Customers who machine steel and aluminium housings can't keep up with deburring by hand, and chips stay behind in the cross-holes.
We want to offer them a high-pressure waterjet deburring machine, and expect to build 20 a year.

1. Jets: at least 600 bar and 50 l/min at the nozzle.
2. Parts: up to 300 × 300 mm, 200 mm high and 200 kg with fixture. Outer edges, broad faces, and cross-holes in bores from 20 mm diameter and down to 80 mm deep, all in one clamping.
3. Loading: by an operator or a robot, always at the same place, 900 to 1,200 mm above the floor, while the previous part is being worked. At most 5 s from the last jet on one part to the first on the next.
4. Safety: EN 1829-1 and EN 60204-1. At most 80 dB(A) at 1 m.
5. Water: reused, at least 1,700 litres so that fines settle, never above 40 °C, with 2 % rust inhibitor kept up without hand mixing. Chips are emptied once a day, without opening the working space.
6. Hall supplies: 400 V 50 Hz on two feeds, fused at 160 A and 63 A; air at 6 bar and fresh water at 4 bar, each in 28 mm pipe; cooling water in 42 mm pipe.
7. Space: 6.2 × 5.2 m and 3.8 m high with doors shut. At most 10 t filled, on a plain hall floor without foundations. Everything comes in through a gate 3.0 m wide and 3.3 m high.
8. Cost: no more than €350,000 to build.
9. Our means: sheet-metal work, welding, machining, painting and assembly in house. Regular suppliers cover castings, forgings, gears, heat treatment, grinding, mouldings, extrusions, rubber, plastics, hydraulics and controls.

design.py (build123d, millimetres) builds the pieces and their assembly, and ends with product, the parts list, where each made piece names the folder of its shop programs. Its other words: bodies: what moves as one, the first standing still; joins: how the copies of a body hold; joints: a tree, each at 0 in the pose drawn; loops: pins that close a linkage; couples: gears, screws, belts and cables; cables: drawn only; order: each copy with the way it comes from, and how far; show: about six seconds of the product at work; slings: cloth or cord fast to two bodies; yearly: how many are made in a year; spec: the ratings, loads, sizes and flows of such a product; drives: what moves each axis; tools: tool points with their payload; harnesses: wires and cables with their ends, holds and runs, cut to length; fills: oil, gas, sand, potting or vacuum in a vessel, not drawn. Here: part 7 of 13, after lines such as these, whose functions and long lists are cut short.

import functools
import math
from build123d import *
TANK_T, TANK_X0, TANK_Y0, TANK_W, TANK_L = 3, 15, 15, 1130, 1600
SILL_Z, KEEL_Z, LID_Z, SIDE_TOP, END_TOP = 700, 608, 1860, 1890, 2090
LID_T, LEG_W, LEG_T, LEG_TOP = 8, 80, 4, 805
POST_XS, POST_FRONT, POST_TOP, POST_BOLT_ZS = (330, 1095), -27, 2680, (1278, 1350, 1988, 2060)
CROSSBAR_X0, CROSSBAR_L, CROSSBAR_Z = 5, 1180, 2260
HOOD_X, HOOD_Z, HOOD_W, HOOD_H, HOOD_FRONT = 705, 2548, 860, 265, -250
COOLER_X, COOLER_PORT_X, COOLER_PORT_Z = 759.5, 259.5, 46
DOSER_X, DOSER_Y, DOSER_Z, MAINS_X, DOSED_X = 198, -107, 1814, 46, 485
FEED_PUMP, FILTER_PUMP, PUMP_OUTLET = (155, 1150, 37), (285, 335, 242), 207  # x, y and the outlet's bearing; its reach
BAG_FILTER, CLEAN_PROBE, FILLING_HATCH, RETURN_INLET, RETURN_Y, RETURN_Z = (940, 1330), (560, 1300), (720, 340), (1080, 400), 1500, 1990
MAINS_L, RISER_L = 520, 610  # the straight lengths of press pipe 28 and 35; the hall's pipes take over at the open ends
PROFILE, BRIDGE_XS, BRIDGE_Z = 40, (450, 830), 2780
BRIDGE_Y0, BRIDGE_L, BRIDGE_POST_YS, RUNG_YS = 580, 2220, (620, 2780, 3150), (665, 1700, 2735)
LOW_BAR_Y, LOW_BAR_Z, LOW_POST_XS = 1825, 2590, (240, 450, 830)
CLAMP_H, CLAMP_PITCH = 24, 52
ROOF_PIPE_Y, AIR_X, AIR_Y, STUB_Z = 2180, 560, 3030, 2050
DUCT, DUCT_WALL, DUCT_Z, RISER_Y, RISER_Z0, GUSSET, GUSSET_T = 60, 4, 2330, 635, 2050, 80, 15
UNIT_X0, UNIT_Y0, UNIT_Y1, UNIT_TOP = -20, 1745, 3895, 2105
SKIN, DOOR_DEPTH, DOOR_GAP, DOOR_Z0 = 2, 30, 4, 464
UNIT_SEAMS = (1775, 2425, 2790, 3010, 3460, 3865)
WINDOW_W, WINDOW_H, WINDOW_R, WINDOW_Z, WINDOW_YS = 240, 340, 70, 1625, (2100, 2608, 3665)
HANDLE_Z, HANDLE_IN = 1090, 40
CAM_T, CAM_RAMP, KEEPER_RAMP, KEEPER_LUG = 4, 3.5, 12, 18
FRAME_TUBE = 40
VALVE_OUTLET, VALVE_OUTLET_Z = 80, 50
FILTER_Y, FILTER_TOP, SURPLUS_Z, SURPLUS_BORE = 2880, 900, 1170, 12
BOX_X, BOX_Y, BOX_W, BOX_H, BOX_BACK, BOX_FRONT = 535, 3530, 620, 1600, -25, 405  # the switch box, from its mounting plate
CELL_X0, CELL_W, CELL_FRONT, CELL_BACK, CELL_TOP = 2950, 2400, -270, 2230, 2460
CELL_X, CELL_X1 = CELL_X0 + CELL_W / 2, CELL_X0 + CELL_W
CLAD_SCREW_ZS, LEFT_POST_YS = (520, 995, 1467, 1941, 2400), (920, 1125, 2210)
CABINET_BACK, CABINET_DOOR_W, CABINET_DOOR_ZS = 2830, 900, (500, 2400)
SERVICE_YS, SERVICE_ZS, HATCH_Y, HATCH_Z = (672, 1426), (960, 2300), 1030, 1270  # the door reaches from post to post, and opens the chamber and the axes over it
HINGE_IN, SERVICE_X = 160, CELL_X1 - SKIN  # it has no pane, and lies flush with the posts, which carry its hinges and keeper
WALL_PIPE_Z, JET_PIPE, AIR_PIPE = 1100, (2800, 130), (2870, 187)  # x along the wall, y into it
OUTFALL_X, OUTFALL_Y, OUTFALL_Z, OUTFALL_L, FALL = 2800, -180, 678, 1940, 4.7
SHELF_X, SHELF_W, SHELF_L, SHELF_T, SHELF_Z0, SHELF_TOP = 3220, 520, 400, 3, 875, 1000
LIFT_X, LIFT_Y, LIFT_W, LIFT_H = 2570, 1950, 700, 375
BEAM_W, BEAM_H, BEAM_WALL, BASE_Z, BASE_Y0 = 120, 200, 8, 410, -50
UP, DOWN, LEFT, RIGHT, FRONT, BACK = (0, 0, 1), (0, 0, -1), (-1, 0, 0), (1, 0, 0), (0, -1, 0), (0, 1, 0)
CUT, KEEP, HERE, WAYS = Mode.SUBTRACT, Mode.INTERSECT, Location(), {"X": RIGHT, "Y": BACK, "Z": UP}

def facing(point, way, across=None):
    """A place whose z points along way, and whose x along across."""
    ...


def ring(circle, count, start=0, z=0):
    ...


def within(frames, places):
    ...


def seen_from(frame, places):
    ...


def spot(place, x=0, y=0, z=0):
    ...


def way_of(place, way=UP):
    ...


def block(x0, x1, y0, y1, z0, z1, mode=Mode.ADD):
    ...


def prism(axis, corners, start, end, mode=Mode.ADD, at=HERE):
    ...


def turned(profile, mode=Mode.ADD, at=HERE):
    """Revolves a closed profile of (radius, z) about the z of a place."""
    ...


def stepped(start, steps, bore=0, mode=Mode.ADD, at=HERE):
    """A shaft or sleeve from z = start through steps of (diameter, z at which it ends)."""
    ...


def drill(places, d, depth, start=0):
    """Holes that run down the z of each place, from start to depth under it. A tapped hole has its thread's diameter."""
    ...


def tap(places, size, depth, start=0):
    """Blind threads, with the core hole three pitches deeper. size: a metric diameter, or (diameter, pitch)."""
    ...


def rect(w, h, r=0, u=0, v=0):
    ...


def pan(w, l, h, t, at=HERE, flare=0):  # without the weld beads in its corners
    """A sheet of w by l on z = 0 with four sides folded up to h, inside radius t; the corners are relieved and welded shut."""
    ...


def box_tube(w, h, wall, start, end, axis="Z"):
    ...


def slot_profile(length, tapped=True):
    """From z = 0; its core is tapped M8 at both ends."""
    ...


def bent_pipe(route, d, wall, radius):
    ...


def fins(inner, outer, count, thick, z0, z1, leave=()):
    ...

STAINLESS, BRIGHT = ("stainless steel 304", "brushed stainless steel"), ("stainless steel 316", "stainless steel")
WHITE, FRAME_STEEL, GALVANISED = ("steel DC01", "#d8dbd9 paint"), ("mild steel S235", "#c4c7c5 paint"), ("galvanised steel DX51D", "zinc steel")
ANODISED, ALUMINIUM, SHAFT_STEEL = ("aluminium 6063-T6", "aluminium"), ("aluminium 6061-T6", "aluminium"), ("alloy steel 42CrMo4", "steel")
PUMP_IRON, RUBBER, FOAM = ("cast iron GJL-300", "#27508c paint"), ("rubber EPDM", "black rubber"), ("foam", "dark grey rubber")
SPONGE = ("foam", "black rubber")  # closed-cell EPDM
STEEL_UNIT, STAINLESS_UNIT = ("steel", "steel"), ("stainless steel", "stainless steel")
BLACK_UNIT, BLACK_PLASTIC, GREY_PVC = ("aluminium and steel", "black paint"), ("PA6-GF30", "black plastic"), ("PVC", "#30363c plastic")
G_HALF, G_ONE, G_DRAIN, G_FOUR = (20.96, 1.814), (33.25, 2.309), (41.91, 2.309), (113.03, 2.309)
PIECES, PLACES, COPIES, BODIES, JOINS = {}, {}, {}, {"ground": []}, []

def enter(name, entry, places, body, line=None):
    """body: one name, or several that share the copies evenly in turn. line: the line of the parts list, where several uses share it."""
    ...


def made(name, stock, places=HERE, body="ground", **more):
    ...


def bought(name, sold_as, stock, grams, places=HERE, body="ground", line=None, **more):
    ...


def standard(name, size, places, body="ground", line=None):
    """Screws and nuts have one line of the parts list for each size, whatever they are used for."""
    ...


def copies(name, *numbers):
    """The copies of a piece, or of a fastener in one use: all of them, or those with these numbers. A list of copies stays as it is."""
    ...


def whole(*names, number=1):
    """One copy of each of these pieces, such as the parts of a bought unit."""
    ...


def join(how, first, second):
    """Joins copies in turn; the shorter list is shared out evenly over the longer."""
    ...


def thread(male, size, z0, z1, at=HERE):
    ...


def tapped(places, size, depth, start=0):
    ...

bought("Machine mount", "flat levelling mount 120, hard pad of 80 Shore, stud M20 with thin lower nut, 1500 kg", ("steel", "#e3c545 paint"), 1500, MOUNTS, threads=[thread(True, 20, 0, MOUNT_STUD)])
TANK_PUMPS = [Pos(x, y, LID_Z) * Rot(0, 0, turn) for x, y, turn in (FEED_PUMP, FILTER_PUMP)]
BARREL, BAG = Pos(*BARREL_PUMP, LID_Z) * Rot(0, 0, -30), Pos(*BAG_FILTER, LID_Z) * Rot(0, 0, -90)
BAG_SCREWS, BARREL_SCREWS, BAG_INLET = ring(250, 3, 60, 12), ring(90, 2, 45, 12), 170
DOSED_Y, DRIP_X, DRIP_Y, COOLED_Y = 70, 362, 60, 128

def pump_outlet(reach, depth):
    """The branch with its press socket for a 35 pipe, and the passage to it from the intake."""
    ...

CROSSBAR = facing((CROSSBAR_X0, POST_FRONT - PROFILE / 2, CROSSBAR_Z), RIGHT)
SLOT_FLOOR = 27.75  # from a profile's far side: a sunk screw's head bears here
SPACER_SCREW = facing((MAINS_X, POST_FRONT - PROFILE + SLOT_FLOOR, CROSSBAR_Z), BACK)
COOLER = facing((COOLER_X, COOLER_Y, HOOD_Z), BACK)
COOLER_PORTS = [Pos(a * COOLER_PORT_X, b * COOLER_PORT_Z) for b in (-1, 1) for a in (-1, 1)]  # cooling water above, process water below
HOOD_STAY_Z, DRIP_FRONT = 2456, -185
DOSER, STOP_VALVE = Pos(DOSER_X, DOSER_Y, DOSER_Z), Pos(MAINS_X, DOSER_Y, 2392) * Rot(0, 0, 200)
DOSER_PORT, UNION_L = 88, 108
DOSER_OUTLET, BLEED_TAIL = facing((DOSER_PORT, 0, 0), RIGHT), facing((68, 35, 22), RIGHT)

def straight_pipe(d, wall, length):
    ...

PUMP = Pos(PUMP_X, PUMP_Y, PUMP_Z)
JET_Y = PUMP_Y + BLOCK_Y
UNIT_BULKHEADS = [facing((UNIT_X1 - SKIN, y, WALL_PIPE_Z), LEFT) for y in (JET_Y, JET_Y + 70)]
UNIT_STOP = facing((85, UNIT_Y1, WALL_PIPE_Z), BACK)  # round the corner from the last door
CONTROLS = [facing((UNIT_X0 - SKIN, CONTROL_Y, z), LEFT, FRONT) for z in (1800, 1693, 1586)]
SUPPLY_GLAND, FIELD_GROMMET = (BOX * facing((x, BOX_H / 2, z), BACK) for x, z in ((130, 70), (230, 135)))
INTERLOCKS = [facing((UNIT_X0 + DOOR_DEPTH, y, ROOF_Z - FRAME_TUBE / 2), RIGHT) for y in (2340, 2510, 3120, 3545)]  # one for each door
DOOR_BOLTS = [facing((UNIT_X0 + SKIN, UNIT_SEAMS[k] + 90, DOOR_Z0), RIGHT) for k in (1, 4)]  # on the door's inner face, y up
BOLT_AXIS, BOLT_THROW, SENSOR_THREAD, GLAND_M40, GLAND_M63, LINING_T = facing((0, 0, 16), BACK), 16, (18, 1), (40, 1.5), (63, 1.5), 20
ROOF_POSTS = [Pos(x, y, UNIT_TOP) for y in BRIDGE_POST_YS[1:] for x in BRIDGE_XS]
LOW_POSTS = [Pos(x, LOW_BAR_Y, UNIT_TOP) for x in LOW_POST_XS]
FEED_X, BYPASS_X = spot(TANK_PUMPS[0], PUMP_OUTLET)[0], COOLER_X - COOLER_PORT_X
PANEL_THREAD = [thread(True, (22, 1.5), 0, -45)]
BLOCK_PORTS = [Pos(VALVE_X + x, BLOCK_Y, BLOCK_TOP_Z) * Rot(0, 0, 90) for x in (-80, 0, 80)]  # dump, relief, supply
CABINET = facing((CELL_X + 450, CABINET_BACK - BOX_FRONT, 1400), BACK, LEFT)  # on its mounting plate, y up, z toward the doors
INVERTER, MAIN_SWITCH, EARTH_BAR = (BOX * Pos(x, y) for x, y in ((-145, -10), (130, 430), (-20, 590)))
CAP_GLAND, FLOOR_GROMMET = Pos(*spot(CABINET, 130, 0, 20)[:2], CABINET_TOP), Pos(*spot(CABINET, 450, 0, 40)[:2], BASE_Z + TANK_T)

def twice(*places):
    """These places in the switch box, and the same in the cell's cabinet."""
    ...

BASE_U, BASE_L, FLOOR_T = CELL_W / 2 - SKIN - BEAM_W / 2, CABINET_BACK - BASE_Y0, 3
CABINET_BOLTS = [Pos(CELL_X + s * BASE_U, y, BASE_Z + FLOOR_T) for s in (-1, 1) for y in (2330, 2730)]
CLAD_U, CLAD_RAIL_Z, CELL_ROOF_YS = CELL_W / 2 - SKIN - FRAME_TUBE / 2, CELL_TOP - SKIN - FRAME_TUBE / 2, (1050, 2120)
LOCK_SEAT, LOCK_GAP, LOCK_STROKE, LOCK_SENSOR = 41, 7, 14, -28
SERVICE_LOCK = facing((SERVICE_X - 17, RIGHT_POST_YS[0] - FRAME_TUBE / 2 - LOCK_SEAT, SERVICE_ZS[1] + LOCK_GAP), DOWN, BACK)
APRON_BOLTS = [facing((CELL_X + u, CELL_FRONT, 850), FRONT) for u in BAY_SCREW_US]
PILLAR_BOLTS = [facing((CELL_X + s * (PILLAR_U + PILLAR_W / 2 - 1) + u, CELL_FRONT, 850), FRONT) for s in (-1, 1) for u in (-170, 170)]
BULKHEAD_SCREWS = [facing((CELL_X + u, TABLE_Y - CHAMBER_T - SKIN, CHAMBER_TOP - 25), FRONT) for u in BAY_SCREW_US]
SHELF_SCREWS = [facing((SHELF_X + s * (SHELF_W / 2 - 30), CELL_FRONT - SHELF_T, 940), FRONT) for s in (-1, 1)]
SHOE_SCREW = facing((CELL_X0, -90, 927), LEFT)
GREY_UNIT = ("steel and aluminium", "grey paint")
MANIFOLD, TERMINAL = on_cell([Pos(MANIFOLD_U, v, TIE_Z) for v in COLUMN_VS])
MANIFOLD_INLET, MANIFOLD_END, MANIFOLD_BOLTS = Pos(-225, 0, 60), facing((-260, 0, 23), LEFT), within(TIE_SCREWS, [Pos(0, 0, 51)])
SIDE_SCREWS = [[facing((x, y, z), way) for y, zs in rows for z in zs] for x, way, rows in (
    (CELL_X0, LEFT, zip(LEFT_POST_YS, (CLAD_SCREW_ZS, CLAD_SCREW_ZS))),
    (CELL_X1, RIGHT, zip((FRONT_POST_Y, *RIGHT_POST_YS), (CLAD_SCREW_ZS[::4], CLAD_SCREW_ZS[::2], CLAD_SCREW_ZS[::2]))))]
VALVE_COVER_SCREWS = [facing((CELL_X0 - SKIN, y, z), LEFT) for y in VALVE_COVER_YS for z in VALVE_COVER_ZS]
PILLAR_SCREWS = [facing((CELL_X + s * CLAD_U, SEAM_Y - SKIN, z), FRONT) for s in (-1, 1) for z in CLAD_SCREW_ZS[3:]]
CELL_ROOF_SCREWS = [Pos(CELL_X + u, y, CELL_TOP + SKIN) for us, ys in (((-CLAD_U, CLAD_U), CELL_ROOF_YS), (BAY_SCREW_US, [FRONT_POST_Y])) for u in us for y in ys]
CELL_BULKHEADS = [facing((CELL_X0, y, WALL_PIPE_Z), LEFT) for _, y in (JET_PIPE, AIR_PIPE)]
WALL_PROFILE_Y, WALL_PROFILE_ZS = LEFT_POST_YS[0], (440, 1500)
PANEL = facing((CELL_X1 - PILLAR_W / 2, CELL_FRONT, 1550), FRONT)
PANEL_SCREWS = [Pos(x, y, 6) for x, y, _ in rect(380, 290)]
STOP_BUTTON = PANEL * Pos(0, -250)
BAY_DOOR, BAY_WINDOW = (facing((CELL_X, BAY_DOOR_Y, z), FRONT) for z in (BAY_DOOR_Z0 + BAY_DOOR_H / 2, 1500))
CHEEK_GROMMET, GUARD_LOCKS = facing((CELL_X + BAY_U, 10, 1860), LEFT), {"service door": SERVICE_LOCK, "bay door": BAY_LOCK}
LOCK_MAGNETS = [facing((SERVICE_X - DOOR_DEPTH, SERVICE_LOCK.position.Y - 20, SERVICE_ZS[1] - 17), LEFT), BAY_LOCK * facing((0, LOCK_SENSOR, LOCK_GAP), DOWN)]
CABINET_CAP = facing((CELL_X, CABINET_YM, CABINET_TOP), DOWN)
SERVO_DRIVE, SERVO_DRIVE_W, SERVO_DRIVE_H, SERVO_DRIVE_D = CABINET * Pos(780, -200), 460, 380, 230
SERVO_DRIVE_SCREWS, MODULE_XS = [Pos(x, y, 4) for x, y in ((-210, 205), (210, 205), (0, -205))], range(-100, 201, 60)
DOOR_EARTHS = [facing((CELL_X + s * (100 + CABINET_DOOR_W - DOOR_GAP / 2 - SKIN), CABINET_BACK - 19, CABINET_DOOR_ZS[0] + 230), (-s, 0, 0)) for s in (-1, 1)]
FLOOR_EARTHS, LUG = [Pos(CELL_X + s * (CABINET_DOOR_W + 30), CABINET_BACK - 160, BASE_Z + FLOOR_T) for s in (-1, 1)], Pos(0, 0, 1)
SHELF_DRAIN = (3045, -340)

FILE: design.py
enter("Cheek grommet", PIECES["Box grommet"], CHEEK_GROMMET, "ground", "Box grommet")
made("Cabinet cap", WHITE, CABINET_CAP, threads=tapped(seen_from(CABINET_CAP, [CAP_GLAND]), GLAND_M40, TANK_T))
made("Cabinet plate", WHITE, CABINET)
enter("Cabinet mullion", PIECES["Roof bar"], Pos(CELL_X, CABINET_BACK - FRAME_TUBE / 2, BASE_Z + FLOOR_T + CLAD_U - FRAME_TUBE / 2) * Rot(0, 90, 0), "ground", "Roof bar")  # between the doors
join("weld", "Cabinet mullion", whole("Cabinet back", "Cabinet floor"))
bought("Servo drive", "servo drive group 400 V: infeed 16 kW with fuses and CNC, twelve axes of 5 A, safe torque off", ("aluminium and PC-ABS V0", "dark grey plastic"), 34000, SERVO_DRIVE)
standard("Servo drive screw", "ISO7380 M6x12", within([SERVO_DRIVE], SERVO_DRIVE_SCREWS))
standard("Side panel screw", "ISO7380 M8x16", SIDE_SCREWS[0][3:] + SIDE_SCREWS[1] + VALVE_COVER_SCREWS)
standard("Pillar screw", "ISO4017 M8x20", PILLAR_SCREWS)
standard("Front screw", "ISO7380 M6x12", [*PILLAR_BOLTS, *APRON_BOLTS, SHOE_SCREW])
standard("Bay wall screw", "ISO7380 M6x12", BULKHEAD_SCREWS)
standard("Cell roof screw", "ISO7380 M6x12", CELL_ROOF_SCREWS)
standard("Cabinet bolt", "ISO4017 M8x20", CABINET_BOLTS)
made("Shelf", STAINLESS)
made("Shelf top", ("UHMW-PE", "#4c9a6c plastic"), Pos(SHELF_X, CELL_FRONT - SHELF_L / 2, SHELF_TOP))
standard("Shelf bolt", "ISO7380 M6x12", SHELF_SCREWS)
bought("Operator panel", "CNC touch panel 15 inch, 24 V 40 W", ("aluminium and glass", "dark grey plastic"), 4800, PANEL)
standard("Operator panel screw", "ISO7380 M5x8", within([PANEL], PANEL_SCREWS))
bought("Emergency stop", "emergency stop button 22, head 40, 2 NC", ("PA6", "red plastic"), 70, [STOP_BUTTON, UNIT_STOP], threads=PANEL_THREAD)
bought("Panel nut", "panel nut M22 x 1.5", BLACK_PLASTIC, 3, within(CONTROLS, [facing((0, 0, -2 * SKIN), DOWN)]) + within([STOP_BUTTON, UNIT_STOP], [facing((0, 0, -SKIN), DOWN)]),
       threads=[thread(False, (22, 1.5), 0, 7)])
join("rests", "Shelf top", "Shelf")
PILLAR_FRONTS = ["Left pillar front-1", "Right pillar front-1"]
for first, second in ((["Left pillar side-1", "Right pillar side-1"], PILLAR_FRONTS), ("Left pillar shoe", "Left pillar front"), ("Pillar cheek", PILLAR_FRONTS),
                      *((f"Cabinet {name}", "Cabinet shell") for name in ("floor", "plate", "back", "head")), ("Cabinet cap", whole("Cabinet head", "Cabinet back"))):
    join("weld", first, second)


# ======== Doors: each stands on its hinge line at half height, x toward its free edge, z outward
UNIT_DOOR_Z, UNIT_DOOR_H, HINGE_OUT = (DOOR_Z0 + UNIT_TOP) / 2, UNIT_TOP - DOOR_Z0, 6
DOORS = {  # place, width between the gaps' middles, height, what carries the hinges
    **{f"unit door {k}": (facing((UNIT_X0, UNIT_SEAMS[a], UNIT_DOOR_Z), LEFT, (0, b - a, 0)), abs(UNIT_SEAMS[b] - UNIT_SEAMS[a]), UNIT_DOOR_H, jamb)
       for k, a, b, jamb in ((1, 0, 1, "Unit near wall-1"), (2, 2, 1, "Unit mullion-1"), (3, 3, 4, "Unit mullion-1"), (4, 5, 4, "Unit far wall-1"))},
    "service door": (facing((SERVICE_X, SERVICE_YS[0], sum(SERVICE_ZS) / 2), RIGHT), SERVICE_YS[1] - SERVICE_YS[0], SERVICE_ZS[1] - SERVICE_ZS[0], "Cladding post-6"),
    **{f"cabinet door {k}": (facing((CELL_X + s * (100 + CABINET_DOOR_W), CABINET_BACK + SKIN, sum(CABINET_DOOR_ZS) / 2), BACK, (-s, 0, 0)), CABINET_DOOR_W, CABINET_DOOR_ZS[1] - CABINET_DOOR_ZS[0], "Cabinet back-1")
       for k, s in ((1, -1), (2, 1))}}
WINDOWS = {**{f"unit door {k}": facing((UNIT_X0, y, WINDOW_Z), LEFT) for k, y in zip((1, 2, 4), WINDOW_YS)}, "bay door": BAY_WINDOW}
LATCHED = ["unit door 1", "unit door 3", "service door", "cabinet door 1", "cabinet door 2"]
BOLTED = dict(zip(("unit door 2", "unit door 4"), DOOR_BOLTS))
DISH_SCREWS, GUARDS = [facing((0, -40, -SKIN), DOWN)], [*list(DOORS)[:5], "bay door"]


def latch_place(door, upright):
    """On the latch's spindle: with y up for the handle, or with x toward the door's edge for the cam."""
    place, width = DOORS[door][:2]
    x, y, z = spot(place, width - HANDLE_IN)
    out = way_of(place)
    return facing((x, y, HANDLE_Z if "unit" in door else z), out, (-out[1], out[0], 0) if upright else way_of(place, RIGHT))


HANDLES, CAMS = ({door: latch_place(door, upright) for door in LATCHED} for upright in (True, False))
HINGES = [place * Pos(0, s * (height / 2 - HINGE_IN)) for place, _, height, _ in DOORS.values() for s in (-1, 1)]
HINGE_PIN = facing((0, 0, HINGE_OUT), BACK)


def door_leaf(door):
    place, width, height, _ = DOORS[door]
    with BuildPart() as part:
        pan(width - DOOR_GAP, height, DOOR_DEPTH, SKIN, facing((width / 2, 0, 0), DOWN))
        if door in WINDOWS:
            prism("Z", rect(WINDOW_W - 24, WINDOW_H - 24, WINDOW_R - 12), -SKIN, 0, CUT, place.inverse() * WINDOWS[door])
        if door in HANDLES:
            drill(seen_from(place, [HANDLES[door]]), 24.5, SKIN)
            drill(seen_from(place, within([HANDLES[door]], DISH_SCREWS)), 5.5, SKIN)
        if door in BOLTED:
            drill(seen_from(place, [BOLTED[door] * BOLT_AXIS]), 9, 0, -SKIN)
        if "cabinet" in door:
            drill(seen_from(place, DOOR_EARTHS), 5, SKIN)
    return part.part


def make_first_door():
    return door_leaf("unit door 1")


def make_second_door():
    return door_leaf("unit door 2")


def make_third_door():
    return door_leaf("unit door 3")


def make_fourth_door():
    return door_leaf("unit door 4")


def door_lining(door):
    """Acoustic foam in the door's pan, clear of latch, bolt and pane"""
    place, width, height, _ = DOORS[door]
    with BuildPart() as part:
        block(8, width - (70 if door in HANDLES else 8), 130 - height / 2, height / 2 - 130, -SKIN - LINING_T, -SKIN)
        if door in WINDOWS:
            prism("Z", rect(WINDOW_W + 16, WINDOW_H + 16, WINDOW_R + 8), -DOOR_DEPTH, 0, CUT, place.inverse() * WINDOWS[door])
    return part.part


def make_first_lining():
    return door_lining("unit door 1")


def make_second_lining():  # the fourth door takes the same
    return door_lining("unit door 2")


def make_third_lining():
    return door_lining("unit door 3")


def make_door_bolt_case():
    with BuildPart() as part:
        prism("Z", rect(32, 90, 3, 0, 60), 0, 3)
        prism("Y", [(-7, 0), (7, 0), (7, 23, 6), (-7, 23, 6)], 15, 105)
        drill([BOLT_AXIS], 8.2, 0, -110)
        prism("Z", rect(6.2, BOLT_THROW + 6, 3, 0, 55 + BOLT_THROW / 2), 16, 24, CUT)
    return part.part


def make_door_bolt():
    with BuildPart() as part:
        stepped(-12, [(8, 85)], at=BOLT_AXIS)
        stepped(16, [(6, 26), (12, 34)], at=Pos(0, 55))
    return part.part


def make_interlock_magnet():
    with BuildPart() as part:
        stepped(SKIN - DOOR_DEPTH, [(24, -24), (18, -2)])
    return part.part


def make_service_door():
    with BuildPart() as part:
        add(door_leaf("service door"))
        drill(seen_from(DOORS["service door"][0], [SERVICE_LOCK]), 12, 0, -LOCK_STROKE)
    return part.part


def make_cabinet_door():
    return door_leaf("cabinet door 1")


def make_switch_door():
    with BuildPart() as part:
        add(door_leaf("cabinet door 2"))
        drill(seen_from(DOORS["cabinet door 2"][0], twice(MAIN_SWITCH * Pos(0, 0, BOX_FRONT + SKIN))[1:]), 78, SKIN)
    return part.part


def make_door_seal():
    """Behind the cabinet's opening; its hollow bulb, 12 thick, is pressed in by the door's flanges all round."""
    w, h = CABINET_DOOR_W - DOOR_GAP, CABINET_DOOR_ZS[1] - CABINET_DOOR_ZS[0]
    with BuildPart() as part:
        prism("Z", rect(w + 40, h + 40, 3, CABINET_DOOR_W / 2), -SKIN - 12, -SKIN)
        prism("Z", rect(w - 2 * SKIN, h - 2 * SKIN, 0, CABINET_DOOR_W / 2), -DOOR_DEPTH, 0, CUT)
        prism("Z", rect(40, 202, 0, CABINET_DOOR_W + 24), -DOOR_DEPTH, 0, CUT)  # round the keeper
    return part.part


def make_window_gasket():
    with BuildPart() as part:
        prism("Z", rect(WINDOW_W, WINDOW_H, WINDOW_R), 0, 4)
        prism("Z", rect(WINDOW_W - 44, WINDOW_H - 44, WINDOW_R - 22), 0, 4, CUT)
    return part.part


def make_window_pane():
    with BuildPart() as part:
        prism("Z", rect(WINDOW_W + 10, WINDOW_H + 10, WINDOW_R + 5), -SKIN - 8, -SKIN)
    return part.part


def make_hinge_fixed_leaf():
    with BuildPart() as part:
        stepped(-40, [(11, -20), (6, 20), (11, 40)], at=HINGE_PIN)
        prism("Z", [(-20, -40), (-2, -40), (-2, -20), (-7, -20), (-7, 20), (-2, 20), (-2, 40), (-20, 40)], 0, 3)
    return part.part


def make_hinge_door_leaf():
    with BuildPart() as part:
        block(2, 20, -19.9, 19.9, 0, 3)
        stepped(-19.9, [(11, 19.9)], 6.1, at=HINGE_PIN)
    return part.part


def make_handle_dish():
    with BuildPart() as part:
        prism("Z", rect(34, 142, 12, 0, -51), 0, 8)
        stepped(-24, [(24, 0)])
        drill([Pos(0, 0, 8)], 16.1, 32)
        drill(DISH_SCREWS, 5, 9)
    return part.part


def make_handle_lever():
    with BuildPart() as part:
        prism("X", [(14, 8.1), (14, 22, 6), (-112, 26, 4), (-112, 16, 3), (-25, 14), (-16, 8.1)], -11, 11)
        stepped(-DOOR_DEPTH - 0.2, [(20, -24.1), (16, 9)])
        drill([facing((0, 0, -DOOR_DEPTH - 0.2), DOWN)], 6, 12)
        stepped(9, [(17, 25)])  # lock cylinder: the lever turns only with its key
        prism("Z", rect(2, 8), 12, 25, CUT)
    return part.part


def make_latch_cam():
    with BuildPart() as part:
        prism("Z", rect(72, 20, 2, 24), -CAM_T, 0)
        for s in (-1, 1):
            prism("X", [(s * 2, 0), (s * 10, 0), (s * 10, -CAM_RAMP)], 14, 60, CUT)  # ramps draw the door home
        drill([HERE], 6.4, CAM_T)
    return part.part


def make_latch_keeper():
    """The cam rides up one of two ramps, and draws the door against the lugs."""
    edge = HANDLE_IN + 4
    half = [(100, -SKIN), (100, -DOOR_DEPTH - 5), (70, -DOOR_DEPTH - 5), (70, KEEPER_RAMP - DOOR_DEPTH, 8.5), (12, -DOOR_DEPTH)]
    with BuildPart() as part:
        prism("X", half + [(-c[0], *c[1:]) for c in half[::-1]], edge - KEEPER_LUG, edge + 20)
        block(edge - KEEPER_LUG, edge, -100, 100, -DOOR_DEPTH, 0, CUT)
    return part.part


DOOR_PIECES = ["First door", "Second door", "Third door", "Fourth door", "Service door", "Cabinet door", "Switch door"]
DOOR_COPIES = whole(*DOOR_PIECES)
WELD_HINGE, LEVER_HANDLE, HINGE_STEEL = "weld-on hinge 80, three knuckles, pin 6", "key-locked lever handle 34 x 142 with spindle 16, the key comes out only when it is locked", ("mild steel S235", WHITE[1])
for name, door in zip(DOOR_PIECES, DOORS):
    made(name, WHITE, DOORS[door][0], door)
made("Window gasket", RUBBER, list(WINDOWS.values()), list(WINDOWS))
made("Window pane", ("PC", "clear"), list(WINDOWS.values()), list(WINDOWS))
bought("Hinge fixed leaf", WELD_HINGE, HINGE_STEEL, 65, HINGES)
bought("Hinge door leaf", WELD_HINGE, HINGE_STEEL, 35, HINGES, list(DOORS))
bought("Handle dish", LEVER_HANDLE, BLACK_PLASTIC, 60, list(HANDLES.values()), LATCHED, threads=tapped(DISH_SCREWS, 5, 9, SKIN))
LEVERS = [f"{door} handle" for door in LATCHED]
bought("Handle lever", LEVER_HANDLE, ("zinc", "black paint"), 190, list(HANDLES.values()), LEVERS, threads=[thread(False, 6, -DOOR_DEPTH - 0.2, 11.8 - DOOR_DEPTH)])
standard("Handle screw", "ISO7380 M5x8", within(HANDLES.values(), DISH_SCREWS), LATCHED)
standard("Door earth screw", "ISO7380 M5x8", within(DOOR_EARTHS, [LUG]), LATCHED[3:])
standard("Floor earth screw", "ISO7380 M6x12", within(FLOOR_EARTHS, [LUG]))
bought("Latch cam", "latch cam 60 for a lever handle", ("steel", "zinc steel"), 35, within(CAMS.values(), [Pos(0, 0, -DOOR_DEPTH - 0.2)]), LEVERS)
standard("Latch cam screw", "ISO7380 M6x12", within(CAMS.values(), [facing((0, 0, -DOOR_DEPTH - 0.2 - CAM_T), DOWN)]), LEVERS)
made("Latch keeper", FRAME_STEEL, [CAMS[door] for door in LATCHED[2:]])
GLAZED = [copy for copy, door in zip(DOOR_COPIES, DOORS) if door in WINDOWS] + copies("Bay door")
join("weld", "Hinge fixed leaf", [jamb for *_, jamb in DOORS.values()])
join("weld", "Hinge door leaf", DOOR_COPIES)
join("weld", "Latch keeper", ["Cladding post-7", "Cabinet back-1", "Cabinet back-1"])
join("glue", "Window pane", GLAZED)
join("glue", "Window gasket", GLAZED)
DOOR_LININGS, SHOOT_BOLT = [*whole("First lining", "Second lining", "Third lining"), "Second lining-2"], "weld-on door bolt 90 with friction spring, pin 8"
for name, door in zip(("First lining", "Third lining"), LATCHED):
    made(name, FOAM, DOORS[door][0], door)
made("Second lining", FOAM, within([WINDOWS[door] for door in BOLTED], seen_from(WINDOWS["unit door 2"], DOORS["unit door 2"][:1])), list(BOLTED))
join("glue", DOOR_LININGS, DOOR_COPIES[:4])
bought("Door bolt case", SHOOT_BOLT, HINGE_STEEL, 160, DOOR_BOLTS, list(BOLTED))
bought("Door bolt", SHOOT_BOLT, STAINLESS_UNIT, 50, DOOR_BOLTS, [f"{door} bolt" for door in BOLTED])
bought("Interlock magnet", "coded magnet 18 for a safety switch, to be bonded on", BLACK_PLASTIC, 15, INTERLOCKS + LOCK_MAGNETS, GUARDS)
bought("Door seal", "self-adhesive EPDM sponge bulb seal 22 x 12, 5.7 m", SPONGE, 450, [DOORS[door][0] for door in LATCHED[3:]])
join("glue", "Door seal", "Cabinet back")
join("weld", "Door bolt case", DOOR_COPIES[1:4:2])
join("glue", "Interlock magnet", DOOR_COPIES[:5] + copies("Bay door"))

# ======== Pipe bridge of slot profiles
DECK_POSTS = [Pos(x, BRIDGE_POST_YS[0], LID_Z) for x in BRIDGE_XS]
BRIDGE_SPAN, BRIDGE_MID = BRIDGE_XS[1] - BRIDGE_XS[0], BRIDGE_Z + PROFILE / 2
BRIDGE_RAILS = [facing((x, BRIDGE_Y0, BRIDGE_MID), BACK) for x in BRIDGE_XS]
LOW_BAR_L = LOW_POST_XS[2] - LOW_POST_XS[0] + PROFILE
PORTAL_BAR = facing((BRIDGE_XS[0] - PROFILE / 2 + LOW_BAR_L, BRIDGE_POST_YS[2], BRIDGE_MID), LEFT)  # a second low bar, end for end
LOW_BAR = facing((LOW_POST_XS[0] - PROFILE / 2, LOW_BAR_Y, LOW_BAR_Z + PROFILE / 2), RIGHT)
POST_HEAD_SCREWS = [Pos(x, y, BRIDGE_Z + PROFILE) for y in BRIDGE_POST_YS for x in BRIDGE_XS] + [Pos(x, LOW_BAR_Y, LOW_BAR_Z + PROFILE) for x in LOW_POST_XS]
RUNG_SCREWS = [facing((x + s * PROFILE / 2, y, BRIDGE_MID), (s, 0, 0)) for x, s in zip(BRIDGE_XS, (-1, 1)) for y in RUNG_YS]
DUCT_X, DROP_Y, _ = spot(FIELD_GROMMET)
DUCT_TIE_YS = (1750, 1420, 1090, 780)
DUCTS = [facing((DUCT_X, RISER_Y, RISER_Z0), RIGHT, UP), facing((DUCT_X, RISER_Y, DUCT_Z), RIGHT), facing((DUCT_X, DROP_Y, RISER_Z0), LEFT, UP)]
DUCT_SCREWS = [facing((BRIDGE_XS[0] + PROFILE / 2, y, z), RIGHT) for y, z in ((BRIDGE_POST_YS[0], 2200), (LOW_BAR_Y, DUCT_Z), (BRIDGE_POST_YS[2], DUCT_Z))]
GUSSETS = [facing((BRIDGE_XS[0], BRIDGE_POST_YS[0] + PROFILE / 2, BRIDGE_Z), DOWN, BACK), facing((BRIDGE_XS[0] + PROFILE / 2, BRIDGE_POST_YS[2], BRIDGE_Z), DOWN)]
GUSSET_HOLES = [facing((-PROFILE, 0, 45), LEFT), facing((45, 0, -PROFILE), DOWN)]  # through the post, through the bar
GUSSET_SCREWS = within(GUSSETS, GUSSET_HOLES)


def profile_post(length, place=HERE, screws=()):
    with BuildPart() as part:
        slot_profile(length)
        if screws:
            drill(seen_from(place, screws), 9, PROFILE)
    return part.part


def profile_bar(length, place, screws):
    with BuildPart() as part:
        slot_profile(length, False)
        drill(seen_from(place, screws), 9, PROFILE)
    return part.part


def make_deck_post():
    return profile_post(BRIDGE_Z - LID_Z, DECK_POSTS[0], [DUCT_SCREWS[0], GUSSET_SCREWS[0]])


def make_roof_post():
    return profile_post(BRIDGE_Z - UNIT_TOP, ROOF_POSTS[2], [DUCT_SCREWS[2], GUSSET_SCREWS[2]])


def make_low_post():
    return profile_post(LOW_BAR_Z - UNIT_TOP, LOW_POSTS[1], DUCT_SCREWS[1:2])


def make_bridge_rung():
    return profile_post(BRIDGE_SPAN - PROFILE)


def make_bridge_rail():
    return profile_bar(BRIDGE_L, BRIDGE_RAILS[0], POST_HEAD_SCREWS[0:4:2] + RUNG_SCREWS[:3] + GUSSET_SCREWS[1:2])


def make_low_bar():
    return profile_bar(LOW_BAR_L, HERE, seen_from(LOW_BAR, POST_HEAD_SCREWS[6:]) + seen_from(PORTAL_BAR, GUSSET_SCREWS[3:]))


def make_gusset():
    with BuildPart() as part:
        prism("Y", [(0, 0), (GUSSET, 0), (GUSSET, 6), (6, GUSSET), (0, GUSSET)], -GUSSET_T / 2, GUSSET_T / 2)
        tap(GUSSET_HOLES, 8, PROFILE + 23)
    return part.part


def duct(length, first, last):
    """Square trunking along x, from 0 to this length on its axis; an end is mitred by 1 or -1, or square."""
    with BuildPart() as part:
        box_tube(DUCT, DUCT, DUCT_WALL, -DUCT, length + DUCT, "X")
        prism("Z", [(-first * DUCT, -DUCT), (length - last * DUCT, -DUCT), (length + last * DUCT, DUCT), (first * DUCT, DUCT)], -DUCT, DUCT, KEEP)
    return part.part


def make_duct_riser():
    with BuildPart() as part:
        add(duct(DUCT_Z - RISER_Z0, 0, 1))
        drill(seen_from(DUCTS[0], DUCT_SCREWS[:1]), 8, PROFILE + DUCT_WALL)
    return part.part


def make_cable_duct():
    with BuildPart() as part:
        add(duct(DROP_Y - RISER_Y, -1, 1))
        drill(seen_from(DUCTS[1], DUCT_SCREWS[1:]), 8, PROFILE + DUCT_WALL)
        drill(seen_from(DUCTS[1], [facing((DUCT_X + s * 6, y, DUCT_Z - DUCT / 2), DOWN) for y in DUCT_TIE_YS for s in (-1, 1)]), 5.5, DUCT_WALL)  # for cable ties
    return part.part


def make_profile_cap():
    with BuildPart() as part:
        prism("Z", rect(PROFILE, PROFILE, 4), 0, 4)
        stepped(-10, [(6.88, 0)])
    return part.part


made("Deck post", ANODISED, DECK_POSTS)
made("Roof post", ANODISED, ROOF_POSTS)
made("Low post", ANODISED, LOW_POSTS)
made("Bridge rail", ANODISED, BRIDGE_RAILS)
made("Bridge rung", ANODISED, [facing((BRIDGE_XS[0] + PROFILE / 2, y, BRIDGE_MID), RIGHT) for y in RUNG_YS])
made("Low bar", ANODISED, [LOW_BAR, PORTAL_BAR])
standard("Deck post screw", "ISO4762 M8x25", within(DECK_POSTS, [facing((0, 0, -LID_T), DOWN)]))
standard("Roof post screw", "ISO4762 M8x25", within(ROOF_POSTS + LOW_POSTS, [facing((0, 0, -TANK_T), DOWN)]))
standard("Post head screw", "ISO4762 M8x60", POST_HEAD_SCREWS)
standard("Rung screw", "ISO4762 M8x60", RUNG_SCREWS)
made("Gusset", ALUMINIUM, GUSSETS)
standard("Gusset screw", "ISO4762 M8x60", GUSSET_SCREWS)
for name, places, screws in (("Duct riser", DUCTS[::2], DUCT_SCREWS[:1]), ("Cable duct", DUCTS[1:2], DUCT_SCREWS[1:])):  # the second riser goes down through the unit's roof
    made(name, STAINLESS, places, threads=tapped(seen_from(places[0], screws), 8, PROFILE + DUCT_WALL, PROFILE))
standard("Duct screw", "ISO7380 M8x45", DUCT_SCREWS)
join("weld", "Duct riser", "Cable duct")

# ---- Pipe rack on the cell's wall
OUTFALL = Pos(OUTFALL_X, OUTFALL_Y, OUTFALL_Z) * Rot(-FALL, 0, 0)  # on the first elbow's corner, y down the pipe
SHELF_PIPE = Pos(OUTFALL_X, SHELF_DRAIN[1], 820) * Rot(-FALL, 0, 0)
ARM_ROOT, ARM_L, LONG_ARM_L, CLIP_DROP = CELL_X0 - PROFILE, 150, 270, 100


def under(pipe, drop):
    """The point of a falling pipe at which a bar, so far under it, meets the wall profile."""
    return pipe * Pos(0, (WALL_PROFILE_Y - pipe.position.Y + drop * math.sin(math.radians(FALL))) / math.cos(math.radians(FALL)))


WALL_CLAMPS = [Pos(x, WALL_PROFILE_Y, WALL_PIPE_Z) for x, _ in (JET_PIPE, AIR_PIPE)] + [under(SHELF_PIPE, CLAMP_H + PROFILE / 2)]
OUTFALL_CLIP = under(OUTFALL, CLIP_DROP + PROFILE / 2)
ARMS = [place * facing((ARM_ROOT - OUTFALL_X, 0, -drop - PROFILE / 2), LEFT) for place, drop in ((WALL_CLAMPS[0], CLAMP_H), (WALL_CLAMPS[2], CLAMP_H), (OUTFALL_CLIP, CLIP_DROP))]
ARM_SCREWS = within(ARMS, [facing((0, 0, -SLOT_FLOOR), DOWN)])
WALL_PROFILE, WALL_PROFILE_L = Pos(CELL_X0 - PROFILE / 2, WALL_PROFILE_Y, WALL_PROFILE_ZS[0]), WALL_PROFILE_ZS[1] - WALL_PROFILE_ZS[0]
WALL_PROFILE_SCREWS = within(SIDE_SCREWS[0][:3], [Pos(0, 0, PROFILE)])
CLIP_SCREW = OUTFALL_CLIP * facing((0, 0, -CLIP_DROP - PROFILE), DOWN)


def make_wall_profile():
    with BuildPart() as part:
        add(profile_bar(WALL_PROFILE_L, WALL_PROFILE, WALL_PROFILE_SCREWS + ARM_SCREWS))
        drill(seen_from(WALL_PROFILE, ARM_SCREWS), 15, 0, -13)
    return part.part


def make_wall_arm():
    with BuildPart() as part:
        slot_profile(ARM_L, False)
        drill([facing((0, 0, 0), DOWN)], 8, 26)
    return part.part


def make_long_wall_arm():
    with BuildPart() as part:
        add(profile_bar(LONG_ARM_L, ARMS[2], [CLIP_SCREW]))
        drill([facing((0, 0, 0), DOWN)], 8, 26)
    return part.part


def make_outfall_clip():
    with BuildPart() as part:
        stepped(-CLIP_DROP, [(18, -56)])
        stepped(-12, [(116, 12)], 110, at=facing((0, 0, 0), BACK))
        drill([facing((0, 0, -CLIP_DROP), DOWN)], 8, 24)
    return part.part


made("Wall profile", ANODISED, WALL_PROFILE)
made("Wall arm", ANODISED, ARMS[:2])
made("Long wall arm", ANODISED, ARMS[2])
standard("Wall arm screw", "ISO7380 M8x45", ARM_SCREWS)
standard("Wall profile screw", "ISO4762 M8x60", WALL_PROFILE_SCREWS)
bought("Outfall clip", "pipe clip 110 with boss M8", ("steel", "black paint"), 260, OUTFALL_CLIP, threads=[thread(False, 8, -CLIP_DROP, 24 - CLIP_DROP)])
standard("Outfall clip screw", "ISO4762 M8x60", CLIP_SCREW)
CAPPED = ["Crossbar-1", "Bridge rail-1", "Wall arm-1", "Wall arm-2", "Long wall arm-1", "Wall profile-1"]
bought("Profile cap", "end cap for slot profile 40 x 40", BLACK_PLASTIC, 6,
       within([CROSSBAR, BRIDGE_RAILS[0]], [facing((0, 0, 0), DOWN)]) + [arm * Pos(0, 0, length) for arm, length in zip([*ARMS, WALL_PROFILE], (ARM_L, ARM_L, LONG_ARM_L, WALL_PROFILE_L))])
join("press", "Profile cap", CAPPED)

# ---- Pipe clamps: the pipe runs along y, the slot along x, CLAMP_H under it
LOW_PIPE_Z, AIR_Z, DOSED_Z, SPACER_T = LOW_BAR_Z + PROFILE + CLAMP_H, BRIDGE_Z + PROFILE + CLAMP_H, CROSSBAR_Z - PROFILE / 2 - CLAMP_H, 16
# A stay stands on its wall at the pipes' height, z outward and y down
STAY_W, STAY_T, STAY_LEG, STAY_REACHES = 40, 8, 70, [CELL_X0 - x for x, _ in (AIR_PIPE, JET_PIPE)]
PIPE_STAYS = [facing((CELL_X0, CELL_BACK + 25, WALL_PIPE_Z), LEFT), facing((CELL_X0 + SKIN + FRAME_TUBE, LEFT_POST_YS[0], 2000), RIGHT, FRONT)]
STAY_SEATS = [facing((0, 0, reach), FRONT, UP) for reach in STAY_REACHES]
STAY_CLAMPS, AIR_CLAMPS = within(PIPE_STAYS[:1], STAY_SEATS) + [PIPE_STAYS[1] * STAY_SEATS[1]], [Pos(AIR_X, y, AIR_Z) for y in RUNG_YS[::2]]
CLAMPS = {22: WALL_CLAMPS + STAY_CLAMPS,
          35: [Pos(x, LOW_BAR_Y, LOW_PIPE_Z) for x in (FEED_X, BYPASS_X)],
          28: [facing((DOSED_X, POST_FRONT - PROFILE / 2, DOSED_Z), DOWN), facing((MAINS_X, DOSER_Y, CROSSBAR_Z), FRONT), *AIR_CLAMPS]}
PLAIN_CLAMPS, MAINS_CLAMP = WALL_CLAMPS + AIR_CLAMPS + CLAMPS[35] + CLAMPS[28][:1], CLAMPS[28][1]
CLAMP_SCREWS = [Pos(s * CLAMP_PITCH / 2, 0, CLAMP_H - 4) for s in (-1, 1)]


def clamp_half(pipe):
    with BuildPart() as part:
        prism("Z", rect(68, 30, 4), 0, CLAMP_H)
        drill([facing((0, 15, 0), BACK)], pipe, 30)
        drill(CLAMP_SCREWS, 6.6, CLAMP_H)
        drill(CLAMP_SCREWS, 11, 0, -4)
    return part.part


def make_small_clamp_half():
    return clamp_half(22)


def make_middle_clamp_half():
    return clamp_half(28)


def make_large_clamp_half():
    return clamp_half(35)


def make_clamp_spacer():
    with BuildPart() as part:
        prism("Z", rect(68, 30, 4), -CLAMP_H - SPACER_T, -CLAMP_H)
        drill(CLAMP_SCREWS, 6, 70)
        drill([HERE], 8, 70)
    return part.part


def make_slot_nut():  # slot nut I8
    with BuildPart() as part:
        prism("X", [(3.9, -1), (3.9, -4.5), (7, -4.5), (7, -8.5), (4, -11.5), (-4, -11.5), (-7, -8.5), (-7, -4.5), (-3.9, -4.5), (-3.9, -1)], -33, 33)
        drill(CLAMP_SCREWS, 6, 40)
    return part.part


for name, pipe in (("Small clamp half", 22), ("Middle clamp half", 28), ("Large clamp half", 35)):
    bought(name, f"pipe clamp half DIN 3015, pipe {pipe}", ("PP", "#1f7a6e plastic"), 22, within(CLAMPS[pipe], [Rot(0, 180, 0), HERE]))

made("Clamp spacer", ALUMINIUM, MAINS_CLAMP)
bought("Slot nut", "double slot nut I8, 2 x M6 at 52", ("steel", "zinc steel"), 50, within(PLAIN_CLAMPS, [Pos(0, 0, -CLAMP_H)]), threads=tapped(CLAMP_SCREWS, 6, 31.5, 21))
standard("Clamp screw", "ISO4762 M6x55", within(PLAIN_CLAMPS, CLAMP_SCREWS))
standard("Stay clamp screw", "ISO4762 M6x55", within(STAY_CLAMPS, CLAMP_SCREWS))
standard("Mains clamp screw", "ISO4762 M6x55", within([MAINS_CLAMP], CLAMP_SCREWS))
standard("Spacer screw", "ISO7380 M8x40", SPACER_SCREW)

# ======== Lift tank under the cell's outfall
LIFT = Pos(LIFT_X, LIFT_Y)
LIFT_PUMP, LIFT_OUTLET = Pos(LIFT_X - 120, LIFT_Y + 120, LIFT_H + LID_T) * Rot(0, 0, 180), 130
LIFT_PUMP_SCREWS, LIFT_SWITCH, SHELF_PIPE_L = ring(180, 2, 45, 12), Pos(0, -90, 50), 2330
BASKET_W, BASKET_L, BASKET_H, BASKET_Y = 310, 220, 190, -208


def make_lift_tank():
    with BuildPart() as part:
        pan(LIFT_W, LIFT_W, LIFT_H, TANK_T)
    return part.part


def make_lift_lid():
    with BuildPart() as part:
        prism("Z", rect(LIFT_W, LIFT_W, 6), LIFT_H, LIFT_H + LID_T)
        drill(seen_from(LIFT, [LIFT_PUMP]), 150, LID_T)
        drill(seen_from(LIFT, within([LIFT_PUMP], LIFT_PUMP_SCREWS)), 8, 20)
        drill(seen_from(LIFT, [Pos(*spot(SHELF_PIPE, 0, SHELF_PIPE_L)[:2], LIFT_H + LID_T)]), 24, LID_T)
        prism("Z", rect(2 * BASKET_W + 6, BASKET_L + 2, 6, 0, BASKET_Y), LIFT_H, LIFT_H + LID_T, CUT)  # without the baskets, the tank is cleaned through it
    return part.part


def make_chip_basket():
    """Two hang in the lid: the spare one lifts out, and the full one slides over from under the outfall."""
    with BuildPart() as part:
        prism("Z", rect(BASKET_W, BASKET_L, 8), -BASKET_H, 20)
        prism("Z", rect(BASKET_W, BASKET_L + 30, 8), 0, 2)
        prism("Z", rect(BASKET_W - 2, BASKET_L - 2, 7), 1 - BASKET_H, 20, CUT)
        stepped(-BASKET_L / 2, [(8, BASKET_L / 2)], at=facing((-40, 0, 12), BACK))  # handle
        for x in range(-135, 136, 30):
            block(x - 2, x + 2, -90, 90, -BASKET_H, 1 - BASKET_H, CUT)
    return part.part


def make_lift_pump():
    """Three floats on a stem beside its column stop it, start it, and stop the jets before the tank runs over."""
    with BuildPart() as part:
        turned([(0, -350), (72, -350), (72, -290), (40, -280), (40, 0), (103, 0), (103, 12), (60, 12), (60, 80), (72, 90), (72, 250), (80, 250), (80, 320, 15), (0, 320)])
        fins(72, 80, 20, 4, 100, 250)
        prism("X", rect(90, 90, 10, 0, 180), -125, -60)
        stepped(-275, [(24, -250), (8, -200), (24, -175), (8, -90), (24, -65), (8, 0)], at=Pos(0, -58))
        stepped(-38, [(20, -13), (12, 0)], at=LIFT_SWITCH)
        pump_outlet(LIFT_OUTLET, 350)
        drill(LIFT_PUMP_SCREWS, 9, 12)
    return part.part


def make_outfall_union():
    with BuildPart() as part:
        stepped(0, [(140, 12), (160, 52), (128, 78)], 110)
        fins(80, 85, 16, 8, 14, 50)
        drill([HERE], G_FOUR[0], 0, -45)  # G4 port
    return part.part


def make_outfall_elbow():
    """Spigot along x, socket along y."""
    with BuildPart() as part:
        bent_pipe([(105, 0, 0), (0, 0, 0), (0, 70, 0)], 110, 5, 65)
        stepped(66, [(126, 130)], 100, at=facing((0, 0, 0), BACK))
        drill([facing((0, 130, 0), BACK)], 110, 58)
    return part.part


def make_outfall_pipe():
    return straight_pipe(110, 5, OUTFALL_L - 144)


made("Lift tank", STAINLESS, LIFT)
made("Lift lid", STAINLESS, LIFT)
bought("Lift pump", "coolant immersion pump 200 L/min, 350 deep, 750 W, 400 V, press outlet 35, with three-point float switch 24 V", GREY_UNIT, 17000, LIFT_PUMP)
bought("Chip basket", "chip basket 310 x 220 x 210, stainless, perforated 0.5", STAINLESS_UNIT, 2100, [LIFT * Pos(s * (BASKET_W / 2 + 1), BASKET_Y, LIFT_H + LID_T) for s in (1, -1)])
join("rests", "Chip basket", "Lift lid")
standard("Lift pump screw", "ISO4017 M8x20", within([LIFT_PUMP], LIFT_PUMP_SCREWS))
bought("Outfall union", "PVC union, G4 to socket 110", GREY_PVC, 1100, facing((CELL_X0, OUTFALL_Y, OUTFALL_Z), LEFT), threads=[thread(False, G_FOUR, 0, 45)])
bought("Outfall elbow", "PVC elbow 110, socket and spigot", GREY_PVC, 750, [OUTFALL, OUTFALL * facing((0, OUTFALL_L, 0), LEFT, DOWN)])
made("Outfall pipe", GREY_PVC, OUTFALL * facing((0, 72, 0), BACK))
join("weld", "Lift lid", "Lift tank")
join("glue", "Outfall elbow-1", "Outfall union")
join("glue", "Outfall elbow", "Outfall pipe")
join("clamp", "Outfall clip", "Outfall pipe")


# ======== Pipes
def at_height(point, z):
    return (point[0], point[1], z)


def span(start, end, z, *between):
    """Up from start to the height z, over the points between, and straight up or down to end."""
    return [start, *(at_height(p, z) for p in (start, *between, end)), end]


FEED_START, FILTER_START = (spot(pump, PUMP_OUTLET, 0, 85) for pump in TANK_PUMPS)
LIFT_START = spot(LIFT_PUMP, LIFT_OUTLET, 0, 85)
COOLER_ENDS = [spot(COOLER * port, z=15) for port in COOLER_PORTS]
DUMP_START = spot(PUMP * BLOCK_PORTS[0], VALVE_OUTLET, 0, VALVE_OUTLET_Z)
RELIEF_START = spot(PUMP * BLOCK_PORTS[1], z=140)
RELIEF_TEE = Pos(DUMP_START) * Pos(0, 0, RISER_L + 20) * Rot(0, 0, -45)
# A press elbow stands on its corner, with its sockets along x and z; a pipe ends ELBOW_R from the corner
ELBOW_R = {28: 30, 35: 42}
FEED_TOP = FEED_START[2] + RISER_L + ELBOW_R[35]
FEED_ELBOWS = [facing(at_height(FEED_START, FEED_TOP), DOWN, BACK), facing((FEED_X, ROOF_PIPE_Y, LOW_PIPE_Z), DOWN, FRONT)]
# The air main is part of the hall's ring: that comes in by a level dogleg over the cooler, and by a drop at the tee
DOGLEG_Y, DOGLEG_Z = 205, 2880
AIR_ELBOWS = [facing((AIR_X, DOGLEG_Y, DOGLEG_Z), LEFT, BACK), facing((AIR_X - MAINS_L - 2 * ELBOW_R[28], DOGLEG_Y, DOGLEG_Z), FRONT, RIGHT)]
AIR_TEE_Y, AIR_TEE_OFFSET, AIR_TEE_TOP, AIR_TEE_SEAT, AIR_TEE_END, AIR_TEE_PORT = 2010, 24, 42, 20, -190, 12
AIR_TEE_STEPS, AIR_TEE_BORES = [(G_HALF[0], AIR_TEE_END + 20), (28, -110), (32, -50), (36, AIR_TEE_TOP)], [(8, -115), (16, AIR_TEE_SEAT), (28, AIR_TEE_TOP)]
AIR_TEE, AIR_BRANCH = Pos(AIR_X + AIR_TEE_OFFSET, AIR_TEE_Y, AIR_Z), facing((AIR_X, AIR_TEE_Y, AIR_Z), RIGHT)
AIR_TAIL, AIR_REDUCER, AIR_REDUCER_L = AIR_TEE * facing((0, 0, AIR_TEE_END), DOWN), CELL_BULKHEADS[1] * facing((0, 0, -28), DOWN), 52
COOLING_X, COOLING_SEAT, CHECK_VALVE_Z = 340, -125, 2875
COOLING_VALVE = Pos(COOLING_X, COOLED_Y, 2890) * Rot(0, 0, 150)
# What the feed pump gives beyond the plungers' 61 l/min, about 75 l/min, passes this orifice into the bypass: 13 K across the cooler then carry off the jets' 68 kW
SURPLUS_TAIL, SURPLUS_ORIFICE = facing(at_height(RELIEF_START, SURPLUS_Z), RIGHT), 11
CELL_PIPE_X, _, CELL_PIPE_Z = spot(PIPE_STAYS[1], z=STAY_REACHES[1])
# The jet pipes are cold-drawn high-pressure tube without a weld: 187 MPa at the relief valve's setting, against a yield of 500. Only hoses reach the pump set, which floats on its buffers
PIPES = {  # diameter, wall, bend radius, route
    "Dosed water pipe": (28, 1.5, 42, [spot(DOSER * DOSER_OUTLET, z=UNION_L - 22), (DOSED_X, DOSER_Y, DOSER_Z), (DOSED_X, DOSER_Y, DOSED_Z), (DOSED_X, DOSED_Y, DOSED_Z), (DOSED_X, DOSED_Y, LID_Z - 10)]),
    "Drip pipe": (10, 1, 25, [(DRIP_X, DRIP_FRONT, HOOD_Z - HOOD_H / 2 - 40), (DRIP_X, DRIP_FRONT, 2215), (DRIP_X, DRIP_Y, 2160), (DRIP_X, DRIP_Y, LID_Z - 10)]),
    "Cooling inlet pipe": (42, 2, 63, [COOLER_ENDS[0], (BYPASS_X, 100, HOOD_Z + COOLER_PORT_Z), (COOLING_X, COOLED_Y, 2640), spot(COOLING_VALVE, z=COOLING_SEAT)]),
    "Cooling outlet pipe": (42, 2, 63, [COOLER_ENDS[1], (COOLER_ENDS[1][0], COOLED_Y, HOOD_Z + COOLER_PORT_Z), (COOLER_ENDS[1][0], COOLED_Y, CHECK_VALVE_Z)]),
    "Cooled water pipe": (35, 1.5, 55, [COOLER_ENDS[3], (COOLER_ENDS[3][0], COOLED_Y, HOOD_Z - COOLER_PORT_Z), (COOLER_ENDS[3][0], COOLED_Y, LID_Z + 0.2)]),
    "Filter pipe": (35, 1.5, 55, span(FILTER_START, spot(BAG, BAG_INLET, 0, 85), 2055, (BAG_FILTER[0], FILTER_START[1]))),
    "Feed pipe": (35, 1.5, 55, [spot(FEED_ELBOWS[0], ELBOW_R[35]), spot(FEED_ELBOWS[0], 130), (FEED_X, LOW_BAR_Y - 70, LOW_PIPE_Z), spot(FEED_ELBOWS[1], ELBOW_R[35])]),
    "Bypass pipe": (35, 1.5, 55, [COOLER_ENDS[2], (BYPASS_X, 700, HOOD_Z - COOLER_PORT_Z), (BYPASS_X, LOW_BAR_Y - 70, LOW_PIPE_Z), (BYPASS_X, ROOF_PIPE_Y, LOW_PIPE_Z), (BYPASS_X, ROOF_PIPE_Y, STUB_Z)]),
    "Relief pipe": (22, 1.5, 44, [RELIEF_START, at_height(RELIEF_START, RELIEF_TEE.position.Z), spot(RELIEF_TEE, 22)]),
    "Return pipe": (35, 1.5, 55, span(LIFT_START, (*RETURN_INLET, LID_Z - 40), RETURN_Z, (LIFT_START[0], RETURN_Y), (RETURN_INLET[0], RETURN_Y))),
    "Air main": (28, 1.5, 56, [spot(AIR_ELBOWS[0], ELBOW_R[28]), (AIR_X, 470, DOGLEG_Z), (AIR_X, 620, AIR_Z), (AIR_X, AIR_Y, AIR_Z), (AIR_X, AIR_Y, STUB_Z)]),
    "Air pipe": (22, 1.5, 44, [spot(UNIT_BULKHEADS[1], z=-28), (AIR_PIPE[0], JET_Y + 70, WALL_PIPE_Z), (*AIR_PIPE, WALL_PIPE_Z), spot(CELL_BULKHEADS[1], z=10)]),
    "Jet pipe": (22, 5, 44, [spot(UNIT_BULKHEADS[0], z=-28), (JET_PIPE[0], JET_Y, WALL_PIPE_Z), (*JET_PIPE, WALL_PIPE_Z), spot(CELL_BULKHEADS[0], z=10)]),
    "Cell jet pipe": (22, 5, 44, [spot(CELL_BULKHEADS[0], z=-28), *span((CELL_PIPE_X, JET_PIPE[1], WALL_PIPE_Z), spot(MANIFOLD * MANIFOLD_INLET, z=20), CELL_PIPE_Z, (CELL_PIPE_X, MANIFOLD.position.Y))]),
    "Shelf drain pipe": (22, 1.5, 35, [(*SHELF_DRAIN, SHELF_Z0), spot(SHELF_PIPE, SHELF_DRAIN[0] - OUTFALL_X), spot(SHELF_PIPE), spot(SHELF_PIPE, 0, SHELF_PIPE_L), at_height(spot(SHELF_PIPE, 0, SHELF_PIPE_L), LIFT_H - 10)])}


def pipe_run(name):
    d, wall, radius, route = PIPES[name]
    with BuildPart() as part:
        bent_pipe(route, d, wall, radius)
    return part.part


def make_dosed_water_pipe():
    return pipe_run("Dosed water pipe")


def make_drip_pipe():
    return pipe_run("Drip pipe")


def make_cooling_inlet_pipe():
    return pipe_run("Cooling inlet pipe")


def make_cooling_outlet_pipe():
    return pipe_run("Cooling outlet pipe")


def make_cooled_water_pipe():
    return pipe_run("Cooled water pipe")


def make_filter_pipe():
    return pipe_run("Filter pipe")


def make_feed_pipe():
    return pipe_run("Feed pipe")
